A builder of battery packs for light electric vans needs a cell contact system: the flat assembly that is laid on a module of 28 prismatic cells and laser welded to their terminals. It joins the cells in series, leads the current to two bolted poles at one end, and reports every cell's voltage and four terminal temperatures to the battery management system at the other. It is replaced only with its module.

The cells (3.2 V, 102 V charged in all) stand in two rows of 14, neighbours turned about. They thicken along the row as they charge. Vent gas must escape upward, and a shorted sensing line must clear itself. The pack is sealed, runs at -20 to 60 °C, and has a lid that keeps fingers off. Plastics must be flame-retardant.

We machine, mould, stamp, plate, weld, laminate, crimp cable and assemble electronics. Suppliers cast, extrude, die-cut and make circuits.

| Point | Target or limit |
|---|---|
| Volume; cost | 50,000 a year; €25 each |
| Mass | 750 g at most |
| Current | 120 A continuous, 20 W lost at most |
| Height over terminals, poles apart | 16 mm at most |
| Bare metal of opposite poles | 14 mm apart or more |
| Swelling | 0.1 mm a cell per charge, 500 N at most on a terminal |
| Insulation test | 2.5 kV |
| Terminals | up to 20 mm across, 1 mm proud, 123 mm apart on a cell; cell pitch 52 mm; rows 175 mm apart |
| Vents | 28 × 15 mm, mid-cell |
| Pole seats | two M6, 16 mm apart, 53 mm beyond each inner end terminal and 30 mm above it, following it within 0.1 mm |
| Harness | two 24-way plugs, keyed apart, just below the terminal plane; 60 N to plug in |
| End plate, per plug | two 4.8 mm rivets, 43 mm apart across and 7 mm along |

## Design

Twenty-eight cells in series need 27 links and two poles, so 29 bars and 56 welds. With neighbours turned about, the current zigzags along one row, crosses at the far end and zigzags back, so both poles come out at the same end. That gives 26 like bars, one that crosses between the rows, and two pole bars. The terminals lie on four lines, 26 and 149 mm either side of the middle.

**Bars that must carry 120 A and still give**

Swelling decides the bar's shape. A flat aluminium bar of 57 mm² between terminals 52 mm apart would need 70,000 × 57 × 0.1 / 52 = 7.7 kN to stretch 0.1 mm, against the 500 N I may put on a terminal. Stacked foil would be soft enough, but it needs its ends joined, two extra joints on each of 27 links, and €25 doesn't leave room for that. I form an arch in the bar instead. It rises 12 mm, so its top stands 13.5 mm over the terminals, under the 16 mm limit. I estimate 50 N for 0.1 mm of opening. Even if one section took the whole moment, the stress would be 50 × 12 / 14.25 = 42 MPa.

Copper of the same resistance needs 0.61 of the section. The 26 series bars weigh about 418 g in aluminium and would weigh about 840 g in copper, over the limit for the whole product and dearer too. So they are aluminium 1050-H14, 38 × 1.5 mm. The current path through one arch is about 70 mm long: 2.8e-5 × 70 / 57 = 34 µΩ, or 0.5 W at 120 A. All 29 bars lose about 15 W.

A bar centred on its terminals would leave 52 - 38 = 14 mm between the two inner lines, where nearly the full voltage stands. That is the limit with nothing in hand. I shift each series bar 3 mm toward the middle of its cells, which opens the gap to 20 mm.

The pole bars have to climb 30 mm to their seats, and that upright step is also their spring. Held rigidly at both ends, it takes 12 × 70,000 × 20 × 0.1 / 30³ = 62 N to move 0.1 mm, and less in practice. They are 2 mm thick and 30 mm wide at the lug, or 2 A/mm², in the stronger 3003-H14, which laser welds without filler. The lugs are nickel plated and the weld pads stay bare.

**What holds 29 loose bars**

The usual answer is a moulded tray. At 729 × 340 mm, 1.5 mm thick and half open, it weighs about 214 g, needs a very large mould, and still leaves the bars bare on top. Two PET films with a hot-melt coat, 0.3 mm each, hold and insulate in one press stroke and need only steel-rule dies and a relieved press pad. Cost and mass both favour them.

The lower film stays flat. The upper one is cut flat, and the hot press draws it down over the parts with 45° ramps. Both are open at the welds and arches, so the arches can move. Between the bars they run on unslit, which keeps the sheet in one piece but makes it pull on the terminals when the cells swell. I come back to that below.

**Thirty taps past 28 vents**

Each row needs 15 taps for its 14 cells, and both rows tap the cross bar. With two thermistors a row, that makes 19 lines, which fit a 24-way plug. Loose wires would mean 38 leads to lay and join, so I use a printed circuit for each row.

It can't run down the module's middle, because that 20 mm strip is the insulation gap. Between a row's two lines of bars there are 79 mm, and a trunk 39 mm wide leaves 20 mm a side for the taps. It has to cross the vents, though. The lower film gets a 32 × 19 mm window over each, the trunk a cross-shaped slot and the upper film a knife-cut cross, so that gas can push the flaps up.

The circuits are FR4, only 0.2 mm thick. Polyimide would stand folding, but nothing here is folded, and FR4 is cheaper. What does move is the row. From its middle to its last cell the growth adds up to 6.5 × 0.1 = 0.65 mm, which the stiffer trunk follows only in part. A solder land joined straight across the 2 mm slot beside the trunk would take the difference in shear. So each land hangs on an S-shaped arm, 6.5 mm wide, which lies free in a window of both films.

Copper doesn't solder to aluminium in an ordinary reflow line. A stamped nickel tab, 10 × 0.2 mm, is soldered to the land, climbs at 45° and is welded ultrasonically on top of the bar. The two tabs on the pole bars climb 1.8 mm, the other 28 climb 1.3 mm.

The model leaves out the copper tracks. For a shorted line I etch a narrow meander into each tap's track as a fuse, 0.125 mm wide and 13 mm long, meant to open below the connector's 3 A. The longest tracks are 2 mm wide in 35 µm copper: 840 × 1.72e-5 / 0.07 = 0.21 Ω each. Two of them, with fuses of 0.05 Ω each and about 0.1 Ω of harness, make 0.62 Ω, so one shorted cell drives 3.2 / 0.62 = 5 A, enough to open a fuse.

**Temperature and plugs**

A 0805 thermistor sits on the land, 1.6 mm from the end of the nickel tab that brings it the bar's heat. A small moulded frame in PBT-GF30 V0 goes round it and is filled with epoxy against damp.

The connectors are bought right-angle headers, 2 × 12 ways, with the coding rib to one side in one and to the other in its fellow, so the plugs can't be swapped. They hang under the tails because the harness arrives there. A 1 mm FR4 stiffener on top of each tail takes the plugging force to the end plate's rivets: 60 N × 4.7 mm / 7.43 mm³ = 38 MPa at its weakest section. An epoxy bead covers the solder tails.

**Making and assembling**

At 1.3 million series bars a year a progressive die is the clear choice, with an inner bend radius of 2 mm on 1.5 mm stock. The cross bar, pole bars and nickel tabs are stamped too. The sensor frames are moulded, and the stiffeners are drilled and routed in panels by the circuit maker.

1. Bond the stiffener to the bare circuit. Solder tabs and thermistors on top, then the connector underneath.
2. Glue on the frames, pot them, and run the bead over the solder tails.
3. Lay the 29 bars on a pinned fixture, lower both circuits onto them and weld the 30 tabs.
4. Lay the lower film, the welded set and the upper film on the laminating fixture's pins and press hot.
5. Test continuity and insulation, and ship flat on a tray. A few tens of newtons can bend an unbolted lug.

**Check against the brief**

- Volume: stamping, moulding and die cutting suit 50,000 a year.
- Cost: not costed; suppliers' quotes and our own press and weld times must settle the €25 before release. Aluminium, films without a tray, FR4 circuits and one-piece arched bars serve it.
- Mass: met, 660 g and at most 20 g for the 38 copper tracks, against 750 g.
- Loss at 120 A: not shown. The bars alone lose about 15 W cool and 17 W at 60 °C, which leaves 3 W of the 20 W, or under 4 µΩ each, for 56 welds and two bolted seats. Those must be measured; if they take more, the bars must be thicker.
- Height: met, 13.5 mm at the arches.
- Opposite poles: met, 20 mm between the inner lines and 22 mm between the lugs.
- Swelling: to be tested. The arches are soft, but with the unslit films I estimate up to 440 N on the four inner end terminals, against 500 N. If the test shows more than the limit, the films must be slit between the bars. Slow growth beyond about 0.35 mm a cell bends the arches for good. The films also bridge the slot between land and trunk, which takes away some of the arms' freedom, so the lands, the FR4 arms and the riveted tails need a cycling test.
- Insulation at 2.5 kV: to be tested.
- Terminals, pole seats, plug positions and end plate: met. For terminals 20 mm across, the pads reach at least 15 mm from each centre and the lower film's windows are 32 × 24 mm. The lug holes are 6.6 mm, 16 mm apart, at 53 mm out and 30 mm up; the rivet holes are 5 mm.
- Plugging at 60 N: to be tested. The stiffener bears it by calculation, but the solder, the bond and the plastic rivets are unproved.
- Venting: the film window clears the vent by 2 mm a side, but the trunk's flaps must fold, and the upper film's cross opens only about 27 × 8 / 2 = 108 mm² over a vent of 420 mm² unless it tears further. To be tested with gas; if pressure builds up, both crosses must grow.
- Shorted line: to be tested. The fuse doesn't reset, so a blown one costs the laminate and its module.
- Four temperatures: met in number. They read somewhat below the bar. The offset must be measured at 120 A, and the buyer asked whether the management system can allow for it.
- -20 to 60 °C: to be tested, since aluminium, FR4 and PET expand differently.
- Flame: the frame is a V0 grade; the other plastics are to be tested.

design.py (build123d, millimetres) builds the pieces and their assembly, and ends with product, the parts list, where each made piece names the folder of its shop programs. Its other words: bodies: what moves as one, the first standing still; joins: how the copies of a body hold; order: each copy with the way it comes from, and how far; stands: false if it is held, hung or bolted down; mounted: what a wall, door or bench holds; set: formed after fitting; part_of: the larger machine; yearly: how many are made in a year; spec: the ratings, loads, sizes and flows of such a product.

FILE: design.py
"""Film-laminated FPC cell contact system for two rows of 14 prismatic cells in series."""
from math import radians, tan

from build123d import *


# The pads mate with prismatic cells 174 x 48 between spacers, terminals 123 apart, round or square to 20 across
CELLS, PITCH, TERMINALS, ROW_Y = 14, 52, 123, 87.5
ROWS = FAR, NEAR = 1, -1
INNER_Y, OUTER_Y = ROW_Y - TERMINALS / 2, ROW_Y + TERMINALS / 2
CELL_X = [(i - (CELLS - 1) / 2) * PITCH for i in range(CELLS)]
OUTER_X = [x + PITCH / 2 for x in CELL_X[::2]]
INNER_X = [x + PITCH / 2 for x in CELL_X[1:-1:2]]

# Busbars
BAR_T, OUTPUT_T = 1.5, 2  # 2.1 and 2 A a mm2 at 120 A
BAR_L, BAR_W, BAR_R = 88, 38, 3
BAR_IN = 22  # from a terminal to the edge that faces the trunk
BAR_OUT, BAR_EDGE = BAR_W - BAR_IN, TERMINALS / 2 - BAR_IN
CROSS_L = 2 * (INNER_Y + BAR_IN)
SIGHT_D, PIN_D = 6, 3  # over each terminal; for the pins of the laminating fixture
SERIES_PINS, CROSS_PINS, OUTPUT_PIN = [(-35, 11), (35, -11)], [(-42, 13), (42, 13)], (6, 17)
ARCH_H, ARCH_ANGLE = 12, 85  # opens 0.1 under 50 N and springs back from 0.35
SERIES_ARCH, CROSS_ARCH = (2, 8.5), (2, 4)  # inner radius, flat crown
OUTPUT_BACK, OUTPUT_FRONT = 23, 14
LUG_W, LUG_END, LUG_HOLE_X, LUG_HOLES, LUG_D = 30, 62, 53, 16, 6.6  # lug M6, holes ISO 273 medium, nickel plated
STEP_X, STEP_H, STEP_R = 37, 30, 4  # upright to the module's terminal block, it gives 0.1 under 35 N

# Flexible circuits: x as in the product, y from the middle of the trunk
FPC_T = 0.2
TRUNK_W, TRUNK_END, TAIL_END, TAIL_R = 39, 356, -486, 4
JOG, JOG_FROM, JOG_TO = 26, -388, -416
VENT_L, VENT_W, VENT_SLOT = 30, 11, 3
LOCATOR_X, LOCATOR_Y, LOCATOR_D = (-285, -33, 292), 9.5, 4
# A branch: x from the middle of its land toward its root
LAND_L, LAND_W, LAND_Y = 18, 13, 28
ARM_W, KNEE_X, ROOT_X, BRANCH_R = 6.5, 23, 39, 0.9
TAP_X = 22  # from the middle of a series busbar
CROSS_TAP_X, BAR_TAP_X = CELL_X[0] - 4, CELL_X[-1] - 8
# Taps: x of the land, side of the trunk, way from land to root, with a thermistor
FAR_TAPS = ([(x - TAP_X, 1, 1, x == OUTER_X[1]) for x in OUTER_X]
            + [(x + TAP_X, -1, 1, False) for x in INNER_X[:-1]] + [(INNER_X[-1] - TAP_X, -1, 1, False)]
            + [(CROSS_TAP_X, -1, 1, False), (BAR_TAP_X, -1, -1, True)])
NEAR_TAPS = ([(x + TAP_X, -1, 1, False) for x in OUTER_X[:-1]] + [(OUTER_X[-1] - TAP_X, -1, 1, True)]
             + [(x - TAP_X, 1, 1, x == INNER_X[1]) for x in INNER_X]
             + [(CROSS_TAP_X, 1, 1, False), (BAR_TAP_X, 1, -1, False)])
TAPS = {FAR: FAR_TAPS, NEAR: NEAR_TAPS}

# On the circuits: nickel tabs, thermistors in their frames, stiffeners
TAB_W, TAB_T, TAB_R, TAB_BEND_R = 10, 0.2, 1, 0.4
TAB_FROM, TAB_KNEE, TAB_TO = 27, BAR_EDGE - 0.5, BAR_EDGE + 6  # from the top of the land up onto the busbar
TAB_HOLE_Y, TAB_HOLE_D = 30, 2  # vents the solder
PLATE_T = 1
FRAME_L, FRAME_W, FRAME_WALL, POT_R = 17, 12, 1.5, 1.5
FRAME_NOTCH = TAB_W + 0.6  # the frame bridges the tab
NTC, NTC_Y = (2, 1.25, 0.6), 24.8  # 0805 chip beside the tab
STIFFENER_L, STIFFENER_W, STIFFENER_R = 30, 52, 4
RIVET_D, RIVETS = 5, [(10, 21.5), (17, -21.5)]  # for rivets of 4.8
PEG_D, PEG_HOLE, PEGS = 0.9, 1.2, [(7, 15), (10, 15), (8.5, 0), (7, -15), (10, -15)]

HEADER_W, HEADER_OUT, LATCH_W = 32, 3, 14
HEADER_BACK, HEADER_H = 15, 8
MOUTH_W, MOUTH_H, MOUTH_DEPTH, CONTACT_L = 28, 6, 9, 5
WAYS, WAY_PITCH, LEAD_L, LEAD_W, LEAD_T = 24, 2, 3, 0.5, 0.3
ANCHOR_X, ANCHOR_L, ANCHOR_W = 3, 4, 1.5  # a soldered hold-down at each side
KEY_Y, KEY_W, KEY_H = 9, 2, 1.2  # coding rib, to one side in coding A and to the other in B
BEAD_L, BEAD_W, BEAD_H, BEAD_R = 12, 30, 1.5, 1  # clear of rivet heads and spacers 10 across
DECK = HEADER_H  # underside of busbars and circuits

# Films
FILM_T = 0.3  # 0.25 of PET with its hot-melt coat
FILM_FROM, FILM_TO, FILM_W, FILM_R = -367, 362, 340, 5
NOTCH_X, NOTCH_FROM, NOTCH_TO, NOTCH_R = -361, 66, 134, 2
WELD_WINDOW = (15.5, 10.5)  # half axes
SERIES_GAP, CROSS_GAP, EAR_D = 22, 17, 4  # openings over the arches and round the fixture's pins
WINDOW_W, WINDOW_R, WINDOW_FROM, WINDOW_TO, SENSOR_WINDOW_FROM = 16.5, 1.5, 9.5, 45, -11
TERMINAL_WINDOW, VENT_WINDOW = (32, 24, 8), (32, 19, 6)  # of the lower film: length, width, corner radius
SLIT_L, SLIT_W = VENT_L - VENT_SLOT, VENT_W - VENT_SLOT  # a cross in the upper film over each cell's vent
KNIFE = 0.15  # the cut of a single rule
RAMP, POCKET_PLAY, ARCH_PLAY = 45, 0.1, 0.5  # of the upper film and the tabs; play a side

SERIES_AT = [Pos(x, y) * Rot(0, 0, turn) for xs, y, turn in
             [(OUTER_X, OUTER_Y, 180), (INNER_X, INNER_Y, 0), (INNER_X, -INNER_Y, 180), (OUTER_X, -OUTER_Y, 0)] for x in xs]
CROSS_AT = Pos(CELL_X[0], 0) * Rot(0, 0, -90)
# Each tap's place on the middle of the trunk with x toward the busbar, that busbar's thickness, with a thermistor
TAPS_AT = [(Pos(x, row * ROW_Y) * Rot(0, 0, 90 * side), OUTPUT_T if x == BAR_TAP_X else BAR_T, sensor)
           for row in ROWS for x, side, _, sensor in TAPS[row]]
TABS_AT, OUTPUT_TABS_AT = ([at for at, t, _ in TAPS_AT if t == bar] for bar in (BAR_T, OUTPUT_T))
SENSORS_AT = [at for at, _, sensor in TAPS_AT if sensor]
NTC_AT = Pos(NTC_Y, 0) * Rot(0, 0, 90)
TAILS_AT = [Pos(TAIL_END, row * (ROW_Y + JOG), DECK) for row in ROWS]
VENTS_AT = [(x, row * ROW_Y) for row in ROWS for x in CELL_X]


def patch(x0, x1, y0, y1, r=0):
    """A rectangle between two x and two y, with corners of radius r."""
    with BuildSketch(mode=Mode.PRIVATE) as s:
        with Locations(((x0 + x1) / 2, (y0 + y1) / 2)):
            Rectangle(abs(x1 - x0), abs(y1 - y0))
        if r:
            fillet(s.vertices(), r)
    return s.sketch


def arch_line(length, radius, crown):
    """Corners (x, z) of the middle plane of an arched busbar."""
    top = crown / 2 + (radius + BAR_T / 2) * tan(radians(ARCH_ANGLE / 2))
    half = [(top, BAR_T / 2 + ARCH_H), (top + ARCH_H / tan(radians(ARCH_ANGLE)), BAR_T / 2), (length / 2, BAR_T / 2)]
    return [(-x, z) for x, z in reversed(half)] + half


def step_line():
    """Corners (x, z) of the middle plane of an output busbar."""
    low, high = OUTPUT_T / 2, OUTPUT_T / 2 + STEP_H
    return [(-OUTPUT_BACK, low), (STEP_X, low), (STEP_X, high), (LUG_END, high)]


def tab_line(bar_t):
    """Corners (x, z) of the middle plane of a tab that climbs onto a busbar so thick."""
    low, rise = TAB_T / 2, bar_t - FPC_T
    return [(TAB_FROM, low), (TAB_KNEE - rise / tan(radians(RAMP)), low), (TAB_KNEE, low + rise), (TAB_TO, low + rise)]


def bent_section(line, radius, t):
    """Side view of a strip that is bent along this middle line."""
    with BuildSketch(Plane.XZ, mode=Mode.PRIVATE) as s:
        with BuildLine():
            FilletPolyline(line, radius=radius + t / 2)
        trace(line_width=t)
    return s.sketch


def output_outline(row):
    """Corners of an output busbar from above."""
    corners = [(-OUTPUT_BACK, -LUG_W / 2), (LUG_END, -LUG_W / 2), (LUG_END, LUG_W / 2),
               (OUTPUT_FRONT, LUG_W / 2), (OUTPUT_FRONT, BAR_IN), (-OUTPUT_BACK, BAR_IN)]
    return [(x, row * y) for x, y in corners][::row]


def arched_busbar(length, arch, edge, span, pins):
    """Two weld pads, span apart, with an arch between them that takes up the cells' swelling."""
    with BuildPart() as p:
        extrude(bent_section(arch_line(length, *arch), arch[0], BAR_T), BAR_W, both=True)
        with BuildSketch():
            add(patch(-length / 2, length / 2, edge - BAR_W, edge, BAR_R))
        extrude(amount=length, mode=Mode.INTERSECT)
        with GridLocations(span, 0, 2, 1):
            Hole(SIGHT_D / 2)
        with Locations(pins):
            Hole(PIN_D / 2)
    return p.part


def make_series_busbar():
    return arched_busbar(BAR_L, SERIES_ARCH, BAR_IN, PITCH, SERIES_PINS)


def make_cross_busbar():
    return arched_busbar(CROSS_L, CROSS_ARCH, BAR_W / 2, 2 * INNER_Y, CROSS_PINS)


def output_busbar(row):
    with BuildPart() as p:
        extrude(bent_section(step_line(), STEP_R, OUTPUT_T), BAR_W, both=True)
        with BuildSketch() as plan:
            Polygon(output_outline(row), align=None)
            fillet(plan.vertices(), BAR_R)
        extrude(amount=2 * STEP_H, mode=Mode.INTERSECT)
        Hole(SIGHT_D / 2)
        with Locations((OUTPUT_PIN[0], row * OUTPUT_PIN[1])):
            Hole(PIN_D / 2)
        with Locations((LUG_HOLE_X, 0)), GridLocations(0, LUG_HOLES, 1, 2):
            Hole(LUG_D / 2)
    return p.part


def make_positive_busbar():
    return output_busbar(FAR)


def make_negative_busbar():
    return output_busbar(NEAR)


def branch_outline():
    """Corners of a land with the S-shaped arm that joins it to the trunk."""
    low, high, half = LAND_Y - LAND_W / 2, LAND_Y + LAND_W / 2, ARM_W / 2
    return [(-LAND_L / 2, low), (KNEE_X + half, low), (KNEE_X + half, high - ARM_W), (ROOT_X - half, high - ARM_W),
            (ROOT_X - half, 0), (ROOT_X + half, 0), (ROOT_X + half, high), (KNEE_X - half, high),
            (KNEE_X - half, low + ARM_W), (LAND_L / 2, low + ARM_W), (LAND_L / 2, high), (-LAND_L / 2, high)]


def circuit_outline(row):
    edge, tail = row * TRUNK_W / 2, row * JOG
    with BuildSketch(mode=Mode.PRIVATE) as s:
        add(patch(JOG_TO, TRUNK_END, -edge, edge, TAIL_R))
        add(patch(TAIL_END, JOG_FROM, tail - edge, tail + edge, TAIL_R))
        add(patch(TAIL_END, TAIL_END + STIFFENER_L, tail - STIFFENER_W / 2, tail + STIFFENER_W / 2, STIFFENER_R))
        for x, side, way, _ in TAPS[row]:
            Polygon([(x + way * u, side * v) for u, v in branch_outline()][::side * way], align=None)
        with Locations([(x, 0) for x in CELL_X]):  # a cross over each cell's vent; the last runs out
            SlotOverall(VENT_L, VENT_SLOT, mode=Mode.SUBTRACT)
            SlotOverall(VENT_W, VENT_SLOT, rotation=90, mode=Mode.SUBTRACT)
        add(patch(CELL_X[-1], TRUNK_END, -VENT_SLOT / 2, VENT_SLOT / 2), mode=Mode.SUBTRACT)
        rounded = s.edges().filter_by(GeomType.CIRCLE).vertices()
        fillet(s.vertices() - rounded, BRANCH_R)
    return s.sketch


def circuit(row):
    with BuildPart() as p:
        extrude(circuit_outline(row), FPC_T)
        with Locations([(x, 0) for x in LOCATOR_X]), GridLocations(0, 2 * LOCATOR_Y, 1, 2):
            Hole(LOCATOR_D / 2)
        with Locations((TAIL_END, row * JOG)):
            with Locations(RIVETS):
                Hole(RIVET_D / 2)
            with Locations(PEGS):
                Hole(PEG_HOLE / 2)
    return p.part


def make_far_circuit():
    return circuit(FAR)


def make_near_circuit():
    return circuit(NEAR)


def tab(bar_t):
    with BuildPart() as p:
        extrude(bent_section(tab_line(bar_t), TAB_BEND_R, TAB_T), TAB_W, both=True)
        extrude(patch(TAB_FROM, TAB_TO, -TAB_W / 2, TAB_W / 2, TAB_R), 2 * bar_t, mode=Mode.INTERSECT)
        with Locations((TAB_HOLE_Y, 0)):
            Hole(TAB_HOLE_D / 2)
    return p.part


def make_sensing_tab():
    return tab(BAR_T)


def make_output_tab():
    return tab(OUTPUT_T)


def make_stiffener():
    with BuildPart() as p:
        extrude(patch(0, STIFFENER_L, -STIFFENER_W / 2, STIFFENER_W / 2, STIFFENER_R), PLATE_T)
        with Locations(RIVETS):
            Hole(RIVET_D / 2)
        with Locations(PEGS):
            Hole(PEG_HOLE / 2)
    return p.part


def make_sensor_frame():
    with BuildPart() as p:
        with BuildSketch(), Locations((LAND_Y, 0)):
            RectangleRounded(FRAME_W, FRAME_L, POT_R)
            RectangleRounded(FRAME_W - 2 * FRAME_WALL, FRAME_L - 2 * FRAME_WALL, POT_R, mode=Mode.SUBTRACT)
        extrude(amount=PLATE_T)
        extrude(patch(LAND_Y, TAB_TO, -FRAME_NOTCH / 2, FRAME_NOTCH / 2), TAB_T + POCKET_PLAY, mode=Mode.SUBTRACT)
    return p.part


def make_thermistor():
    with BuildPart() as p:
        Box(*NTC, align=(Align.CENTER, Align.CENTER, Align.MIN))
    return p.part


def make_sensor_potting():
    with BuildPart() as p:
        with BuildSketch(), Locations((LAND_Y, 0)):
            RectangleRounded(FRAME_W - 2 * FRAME_WALL, FRAME_L - 2 * FRAME_WALL, POT_R)
        extrude(amount=PLATE_T)
        add([NTC_AT * make_thermistor(), make_sensing_tab()], mode=Mode.SUBTRACT)
    return p.part


def header(key_y):
    """Right-angle header that hangs under the tail, its mouth toward -x."""
    floor = Plane((MOUTH_DEPTH - HEADER_OUT, 0, -HEADER_H / 2), x_dir=(0, 1, 0), z_dir=(1, 0, 0))
    with BuildPart() as p:
        extrude(patch(-HEADER_OUT, HEADER_BACK, -HEADER_W / 2, HEADER_W / 2), -HEADER_H)
        extrude(patch(-HEADER_OUT, 0, -LATCH_W / 2, LATCH_W / 2), -HEADER_H, mode=Mode.SUBTRACT)
        with BuildSketch(floor):
            Rectangle(MOUTH_W, MOUTH_H)
            with Locations((key_y, (MOUTH_H - KEY_H) / 2)):
                Rectangle(KEY_W, KEY_H, mode=Mode.SUBTRACT)
        extrude(amount=-MOUTH_DEPTH, mode=Mode.SUBTRACT)
        with BuildSketch(floor), GridLocations(WAY_PITCH, WAY_PITCH, WAYS // 2, 2):  # contacts
            Rectangle(LEAD_W, LEAD_W)
        extrude(amount=-CONTACT_L)
        with BuildSketch(), Locations((HEADER_BACK + LEAD_L / 2, 0)), GridLocations(0, WAY_PITCH / 2, 1, WAYS):  # solder tails
            Rectangle(LEAD_L, LEAD_W)
        with BuildSketch(), Locations((ANCHOR_X, 0)), GridLocations(0, HEADER_W + ANCHOR_W, 1, 2):
            Rectangle(ANCHOR_L, ANCHOR_W)
        extrude(amount=-LEAD_T)
        with BuildSketch(), Locations(PEGS):  # locating pegs, not soldered
            Circle(PEG_D / 2)
        extrude(amount=FPC_T + PLATE_T)
    return p.part


def make_connector():
    return header(KEY_Y)


def make_connector_b():
    return header(-KEY_Y)


def make_glue_bead():
    """Epoxy along the back of the connector and over its solder tails."""
    with BuildPart() as p:
        with BuildSketch(), Locations((HEADER_BACK, 0)):
            RectangleRounded(BEAD_L, BEAD_W, BEAD_R)
        extrude(amount=-BEAD_H)
        add(make_connector(), mode=Mode.SUBTRACT)
    return p.part


def film_outline():
    """Corners (x, y, radius) of both films, with a notch at each tail."""
    half = [(FILM_TO, FILM_W / 2, FILM_R), (FILM_FROM, FILM_W / 2, FILM_R), (FILM_FROM, NOTCH_TO, NOTCH_R),
            (NOTCH_X, NOTCH_TO, NOTCH_R), (NOTCH_X, NOTCH_FROM, NOTCH_R), (FILM_FROM, NOTCH_FROM, NOTCH_R)]
    return half + [(x, -y, r) for x, y, r in reversed(half)]


def branch_windows(sensor_from):
    """(x0, x1, y0, y1) of the windows in which the branches flex; close neighbours share one."""
    windows = []
    for row in ROWS:
        for x, side, way, sensor in sorted(TAPS[row], key=lambda tap: (tap[1], tap[0])):
            x0, x1 = sorted([x + way * (sensor_from if sensor else WINDOW_FROM), x + way * WINDOW_TO])
            y0, y1 = sorted(row * ROW_Y + side * (TRUNK_W / 2 + v) for v in (0, WINDOW_W))
            if windows and windows[-1][2] == y0 and x0 - windows[-1][1] < ARM_W:
                x0 = windows.pop()[0]
            windows.append((x0, x1, y0, y1))
    return windows


def series_window():
    """One opening over both weld pads, the arch and the pin holes of a series busbar."""
    with BuildSketch(mode=Mode.PRIVATE) as s:
        Rectangle(PITCH, 2 * WELD_WINDOW[1])
        with GridLocations(PITCH, 0, 2, 1):
            Ellipse(*WELD_WINDOW)
        add(patch(-SERIES_GAP / 2, SERIES_GAP / 2, -BAR_OUT - ARCH_PLAY, BAR_IN + ARCH_PLAY, WINDOW_R))
        for x, pin in zip((-PITCH / 2, PITCH / 2), SERIES_PINS):
            SlotCenterPoint((Vector(x, 0) + pin) / 2, pin, EAR_D)
    return s.sketch


def film_cut(sensor_from):
    """What both films share: the outline, and openings at branches, pads, arches and the fixture's pins."""
    with BuildSketch(mode=Mode.PRIVATE) as s:
        Polygon([corner[:2] for corner in film_outline()], align=None)
        for x, y, r in film_outline():
            fillet(s.vertices().sort_by_distance((x, y, 0))[0], r)
        add([patch(*window, WINDOW_R) for window in branch_windows(sensor_from)], mode=Mode.SUBTRACT)
        with Locations(SERIES_AT):
            add(series_window(), mode=Mode.SUBTRACT)
        with GridLocations(2 * CELL_X[-1], 2 * INNER_Y, 2, 2):
            Ellipse(*WELD_WINDOW, mode=Mode.SUBTRACT)
        with Locations(CROSS_AT):
            RectangleRounded(CROSS_GAP, BAR_W + 2 * ARCH_PLAY, WINDOW_R, mode=Mode.SUBTRACT)
            with Locations(CROSS_PINS):
                Circle(EAR_D / 2, mode=Mode.SUBTRACT)
        with Locations([(CELL_X[-1] + OUTPUT_PIN[0], row * (INNER_Y + OUTPUT_PIN[1])) for row in ROWS]):
            Circle(EAR_D / 2, mode=Mode.SUBTRACT)
        with Locations([(x, row * ROW_Y) for row in ROWS for x in LOCATOR_X]), GridLocations(0, 2 * LOCATOR_Y, 1, 2):
            Circle(LOCATOR_D / 2, mode=Mode.SUBTRACT)
    return s.sketch


def upper_cut():
    """The upper film as it is cut, flat."""
    with BuildSketch(mode=Mode.PRIVATE) as s:
        add(film_cut(SENSOR_WINDOW_FROM))
        with Locations(VENTS_AT):
            SlotOverall(SLIT_L, KNIFE, mode=Mode.SUBTRACT)
            SlotOverall(SLIT_W, KNIFE, rotation=90, mode=Mode.SUBTRACT)
    return s.sketch


def mound(x0, x1, y0, y1, r, height):
    """The room that a flat piece takes under a film, which ramps down round it."""
    with BuildPart(mode=Mode.PRIVATE) as p:
        with BuildSketch():
            add(patch(x0, x1, y0, y1, r))
            offset(amount=height + POCKET_PLAY)
        extrude(amount=height, taper=RAMP)
    return p.part


def trunk_mound():
    """A trunk under the film, which sinks into its vent slots."""
    with BuildPart(mode=Mode.PRIVATE) as p:
        add(mound(JOG_TO, TRUNK_END, -TRUNK_W / 2, TRUNK_W / 2, TAIL_R, FPC_T))
        for xs, length, turn in [(CELL_X, VENT_L, 0), (CELL_X, VENT_W, 90), ([TRUNK_END], VENT_L, 0)]:
            with BuildSketch(Plane.XY.offset(FPC_T)), Locations([(x, 0) for x in xs]):
                SlotOverall(length, VENT_SLOT, rotation=turn)
            extrude(amount=-FPC_T, taper=RAMP, mode=Mode.SUBTRACT)
    return p.part


def upper_mounds():
    """Busbars, trunks, lands and tabs, as the upper film covers them."""
    series = mound(-BAR_L / 2, BAR_L / 2, -BAR_OUT, BAR_IN, BAR_R, BAR_T)
    mounds = [at * series for at in SERIES_AT]
    mounds.append(CROSS_AT * mound(-CROSS_L / 2, CROSS_L / 2, -BAR_W / 2, BAR_W / 2, BAR_R, BAR_T))
    for row in ROWS:
        output, trunk = Pos(CELL_X[-1], row * INNER_Y), Pos(0, row * ROW_Y)
        mounds.append(output * mound(-OUTPUT_BACK, OUTPUT_FRONT, -row * LUG_W / 2, row * BAR_IN, BAR_R, OUTPUT_T))
        mounds.append(output * mound(0, LUG_END, -LUG_W / 2, LUG_W / 2, BAR_R, OUTPUT_T))
        mounds.append(trunk * trunk_mound())
        mounds += [trunk * mound(x - way * LAND_L / 2, x + way * KNEE_X, side * TRUNK_W / 3, side * (LAND_Y + LAND_W / 2), BRANCH_R, FPC_T)
                   for x, side, way, sensor in TAPS[row] if not sensor]  # it bridges the slot between land and trunk
    for at, bar_t, _ in TAPS_AT:
        mounds += [at * mound(x, TAB_TO, -TAB_W / 2, TAB_W / 2, TAB_R, z + TAB_T) for x, z in [(TAB_FROM, FPC_T), (TAB_KNEE, bar_t)]]
    return mounds


def make_upper_film():
    """Laid on flat; the hot press draws it down over what lies under it."""
    mounds = upper_mounds()
    with BuildPart() as p:
        extrude(patch(FILM_FROM, FILM_TO, -FILM_W / 2, FILM_W / 2), FILM_T)
        with Locations((0, 0, FILM_T)):
            add(mounds)
        add(mounds, mode=Mode.SUBTRACT)
        extrude(upper_cut(), 2 * BAR_T, both=True, mode=Mode.INTERSECT)
    return p.part


def make_lower_film():
    """Flat; it runs unbroken under all lands and tabs."""
    with BuildPart() as p:
        with BuildSketch():
            add(film_cut(WINDOW_FROM))
            with Locations(VENTS_AT):
                RectangleRounded(*VENT_WINDOW, mode=Mode.SUBTRACT)
                with GridLocations(0, TERMINALS, 1, 2):
                    RectangleRounded(*TERMINAL_WINDOW, mode=Mode.SUBTRACT)
        extrude(amount=FILM_T)
    return p.part


if __name__ == "__main__":
    deck, land = Pos(0, 0, DECK), Pos(0, 0, DECK + FPC_T)
    series_busbar, sensing_tab, output_tab, stiffener = make_series_busbar(), make_sensing_tab(), make_output_tab(), make_stiffener()
    thermistor, sensor_frame, sensor_potting, glue_bead = make_thermistor(), make_sensor_frame(), make_sensor_potting(), make_glue_bead()
    assembly = Compound(children=[
        *[deck * at * series_busbar for at in SERIES_AT],  # Series busbar
        deck * CROSS_AT * make_cross_busbar(),  # Cross busbar-1
        Pos(CELL_X[-1], INNER_Y, DECK) * make_positive_busbar(),  # Positive busbar-1
        Pos(CELL_X[-1], -INNER_Y, DECK) * make_negative_busbar(),  # Negative busbar-1
        Pos(0, ROW_Y, DECK) * make_far_circuit(),  # Far circuit-1
        Pos(0, -ROW_Y, DECK) * make_near_circuit(),  # Near circuit-1
        *[land * at * sensing_tab for at in TABS_AT],  # Sensing tab
        *[land * at * output_tab for at in OUTPUT_TABS_AT],  # Output tab
        *[land * at * NTC_AT * thermistor for at in SENSORS_AT],  # Thermistor
        *[land * at * sensor_frame for at in SENSORS_AT],  # Sensor frame
        *[land * at * sensor_potting for at in SENSORS_AT],  # Sensor potting
        TAILS_AT[0] * make_connector(),  # Connector-1
        TAILS_AT[1] * make_connector_b(),  # Connector B-1
        *[at * glue_bead for at in TAILS_AT],  # Glue bead
        *[at * Pos(0, 0, FPC_T) * stiffener for at in TAILS_AT],  # Stiffener
        Pos(0, 0, DECK - FILM_T) * make_lower_film(),  # Lower film-1
        deck * make_upper_film(),  # Upper film-1
    ])

BARS = {f"Series busbar-{i}": at.position for i, at in enumerate(SERIES_AT, 1)} | {
    "Cross busbar-1": CROSS_AT.position, "Positive busbar-1": Vector(CELL_X[-1], INNER_Y), "Negative busbar-1": Vector(CELL_X[-1], -INNER_Y)}
CIRCUITS, FILMS = ["Far circuit-1", "Near circuit-1"], ["Lower film-1", "Upper film-1"]
TABS = {f"{name}-{i}": (at * Pos(TAB_TO, 0)).position
        for name, places in [("Sensing tab", TABS_AT), ("Output tab", OUTPUT_TABS_AT)] for i, at in enumerate(places, 1)}

# The films' hot-melt coat bonds the laminate; the nickel tabs are welded ultrasonically.
joins = [[*FILMS, "glue"]] + [[copy, film, "glue"] for copy in [*BARS, *CIRCUITS] for film in FILMS]
joins += [[copy, "Upper film-1", "glue"] for copy in TABS]
joins += [[copy, min(BARS, key=lambda bar: (BARS[bar] - at).length), "weld"] for copy, at in TABS.items()]
groups = []
for n, (row, fpc, socket) in enumerate(zip(ROWS, CIRCUITS, ["Connector-1", "Connector B-1"]), 1):
    tabs = [copy for copy, at in TABS.items() if row * at.Y > 0]
    chips, frames, pots = ([f"{name}-{i}" for i in (2 * n - 1, 2 * n)] for name in ("Thermistor", "Sensor frame", "Sensor potting"))
    joins += [[copy, fpc, "solder"] for copy in [*tabs, *chips, socket]]
    joins += [[copy, fpc, "glue"] for copy in [*frames, *pots, f"Stiffener-{n}", f"Glue bead-{n}"]]
    joins += [[*pair, "glue"] for pair in [*zip(pots, frames), *zip(pots, chips), (f"Glue bead-{n}", socket)]]
    groups.append({"group": f"sensing {n}", "steps": [
        {"put": [fpc]},
        {"put": [f"Stiffener-{n}"], "from": [0, 0, 1], "travel": 15},  # pressed on before anything is soldered
        {"put": [*tabs, *chips], "from": [0, 0, 1], "travel": 15},
        {"put": [socket], "from": [0, 0, -1], "travel": 15},
        {"put": frames, "from": [0, 0, 1], "travel": 15},
        {"put": pots, "in_place": "poured"},
        {"put": [f"Glue bead-{n}"], "in_place": "poured"}]})  # a non-sag bead, dispensed face down and drawn level

ALUMINIUM = {"material": "aluminium 1050-H14", "finish": "aluminium"}
LUG_ALLOY = {"material": "aluminium 3003-H14", "finish": "aluminium"}  # laser welds without filler, and bears a knock and the bolts' load
FILM = {"material": "PET", "finish": "#0e1016 plastic", "flexible": True}  # flame-retardant film for 105 C and its adhesive as one
COVERLAY, GLASS_EPOXY = "#84590f", "#999040"
FLEX = {"material": "FR4", "finish": f"{COVERLAY} plastic", "flexible": True}
HEADER = "wire-to-board connector, right-angle SMT header 2x12, 2 mm pitch, 125 V 3 A"
product = {
    "name": "FPC cell contact system",
    "yearly": 50000,
    "pieces": {
        "Series busbar": {"folder": "series_busbar", **ALUMINIUM},
        "Cross busbar": {"folder": "cross_busbar", **ALUMINIUM},
        "Positive busbar": {"folder": "positive_busbar", **LUG_ALLOY},
        "Negative busbar": {"folder": "negative_busbar", **LUG_ALLOY},
        "Far circuit": {"folder": "far_circuit", **FLEX},
        "Near circuit": {"folder": "near_circuit", **FLEX},
        "Sensing tab": {"folder": "sensing_tab", "material": "nickel alloy 200", "finish": "nickel"},
        "Output tab": {"folder": "output_tab", "material": "nickel alloy 200", "finish": "nickel"},
        "Thermistor": {"bought": "NTC thermistor 10k 1% 0805", "finish": "black plastic", "grams": 0.01},
        "Sensor frame": {"folder": "sensor_frame", "material": "PBT-GF30 V0", "finish": "#96742a plastic"},
        "Sensor potting": {"folder": "sensor_potting", "material": "cast epoxy", "finish": "#8b8c80 plastic"},
        "Connector": {"bought": f"{HEADER}, coding A", "finish": "black plastic", "grams": 4},
        "Connector B": {"bought": f"{HEADER}, coding B", "finish": "black plastic", "grams": 4},
        "Glue bead": {"folder": "glue_bead", "material": "cast epoxy", "finish": "#8b8c80 plastic"},
        "Stiffener": {"folder": "stiffener", "material": "FR4", "finish": f"{GLASS_EPOXY} plastic"},
        "Lower film": {"folder": "lower_film", **FILM},
        "Upper film": {"folder": "upper_film", "set": True, **FILM}},
    "bodies": {"laminate": []},
    "joins": joins,
    "order": [*groups,
              {"group": "welded set", "steps": [{"put": list(BARS)},
                                                {"put": ["@sensing 1"], "from": [0, 0, 1], "travel": 40},
                                                {"put": ["@sensing 2"], "from": [0, 0, 1], "travel": 40}]},
              {"put": ["Lower film-1"]},  # all three layers go onto the pins of the laminating fixture
              {"put": ["@welded set"], "from": [0, 0, 1], "travel": 30},
              {"put": ["Upper film-1"], "from": [0, 0, 1], "travel": 40}],
    "stands": False, "part_of": "battery module",
    "mounted": [*BARS, "Stiffener-1", "Stiffener-2"],  # welded to the cells; riveted to the module's end plate
    "spec": {"volts": 89.6, "amps": 120, "ka": 4, "watts_lost": 15, "size": [889, 340, 40], "grams": 660,
             "mates": [["Positive busbar-1", "lug M6"], ["Negative busbar-1", "lug M6"]]},
}
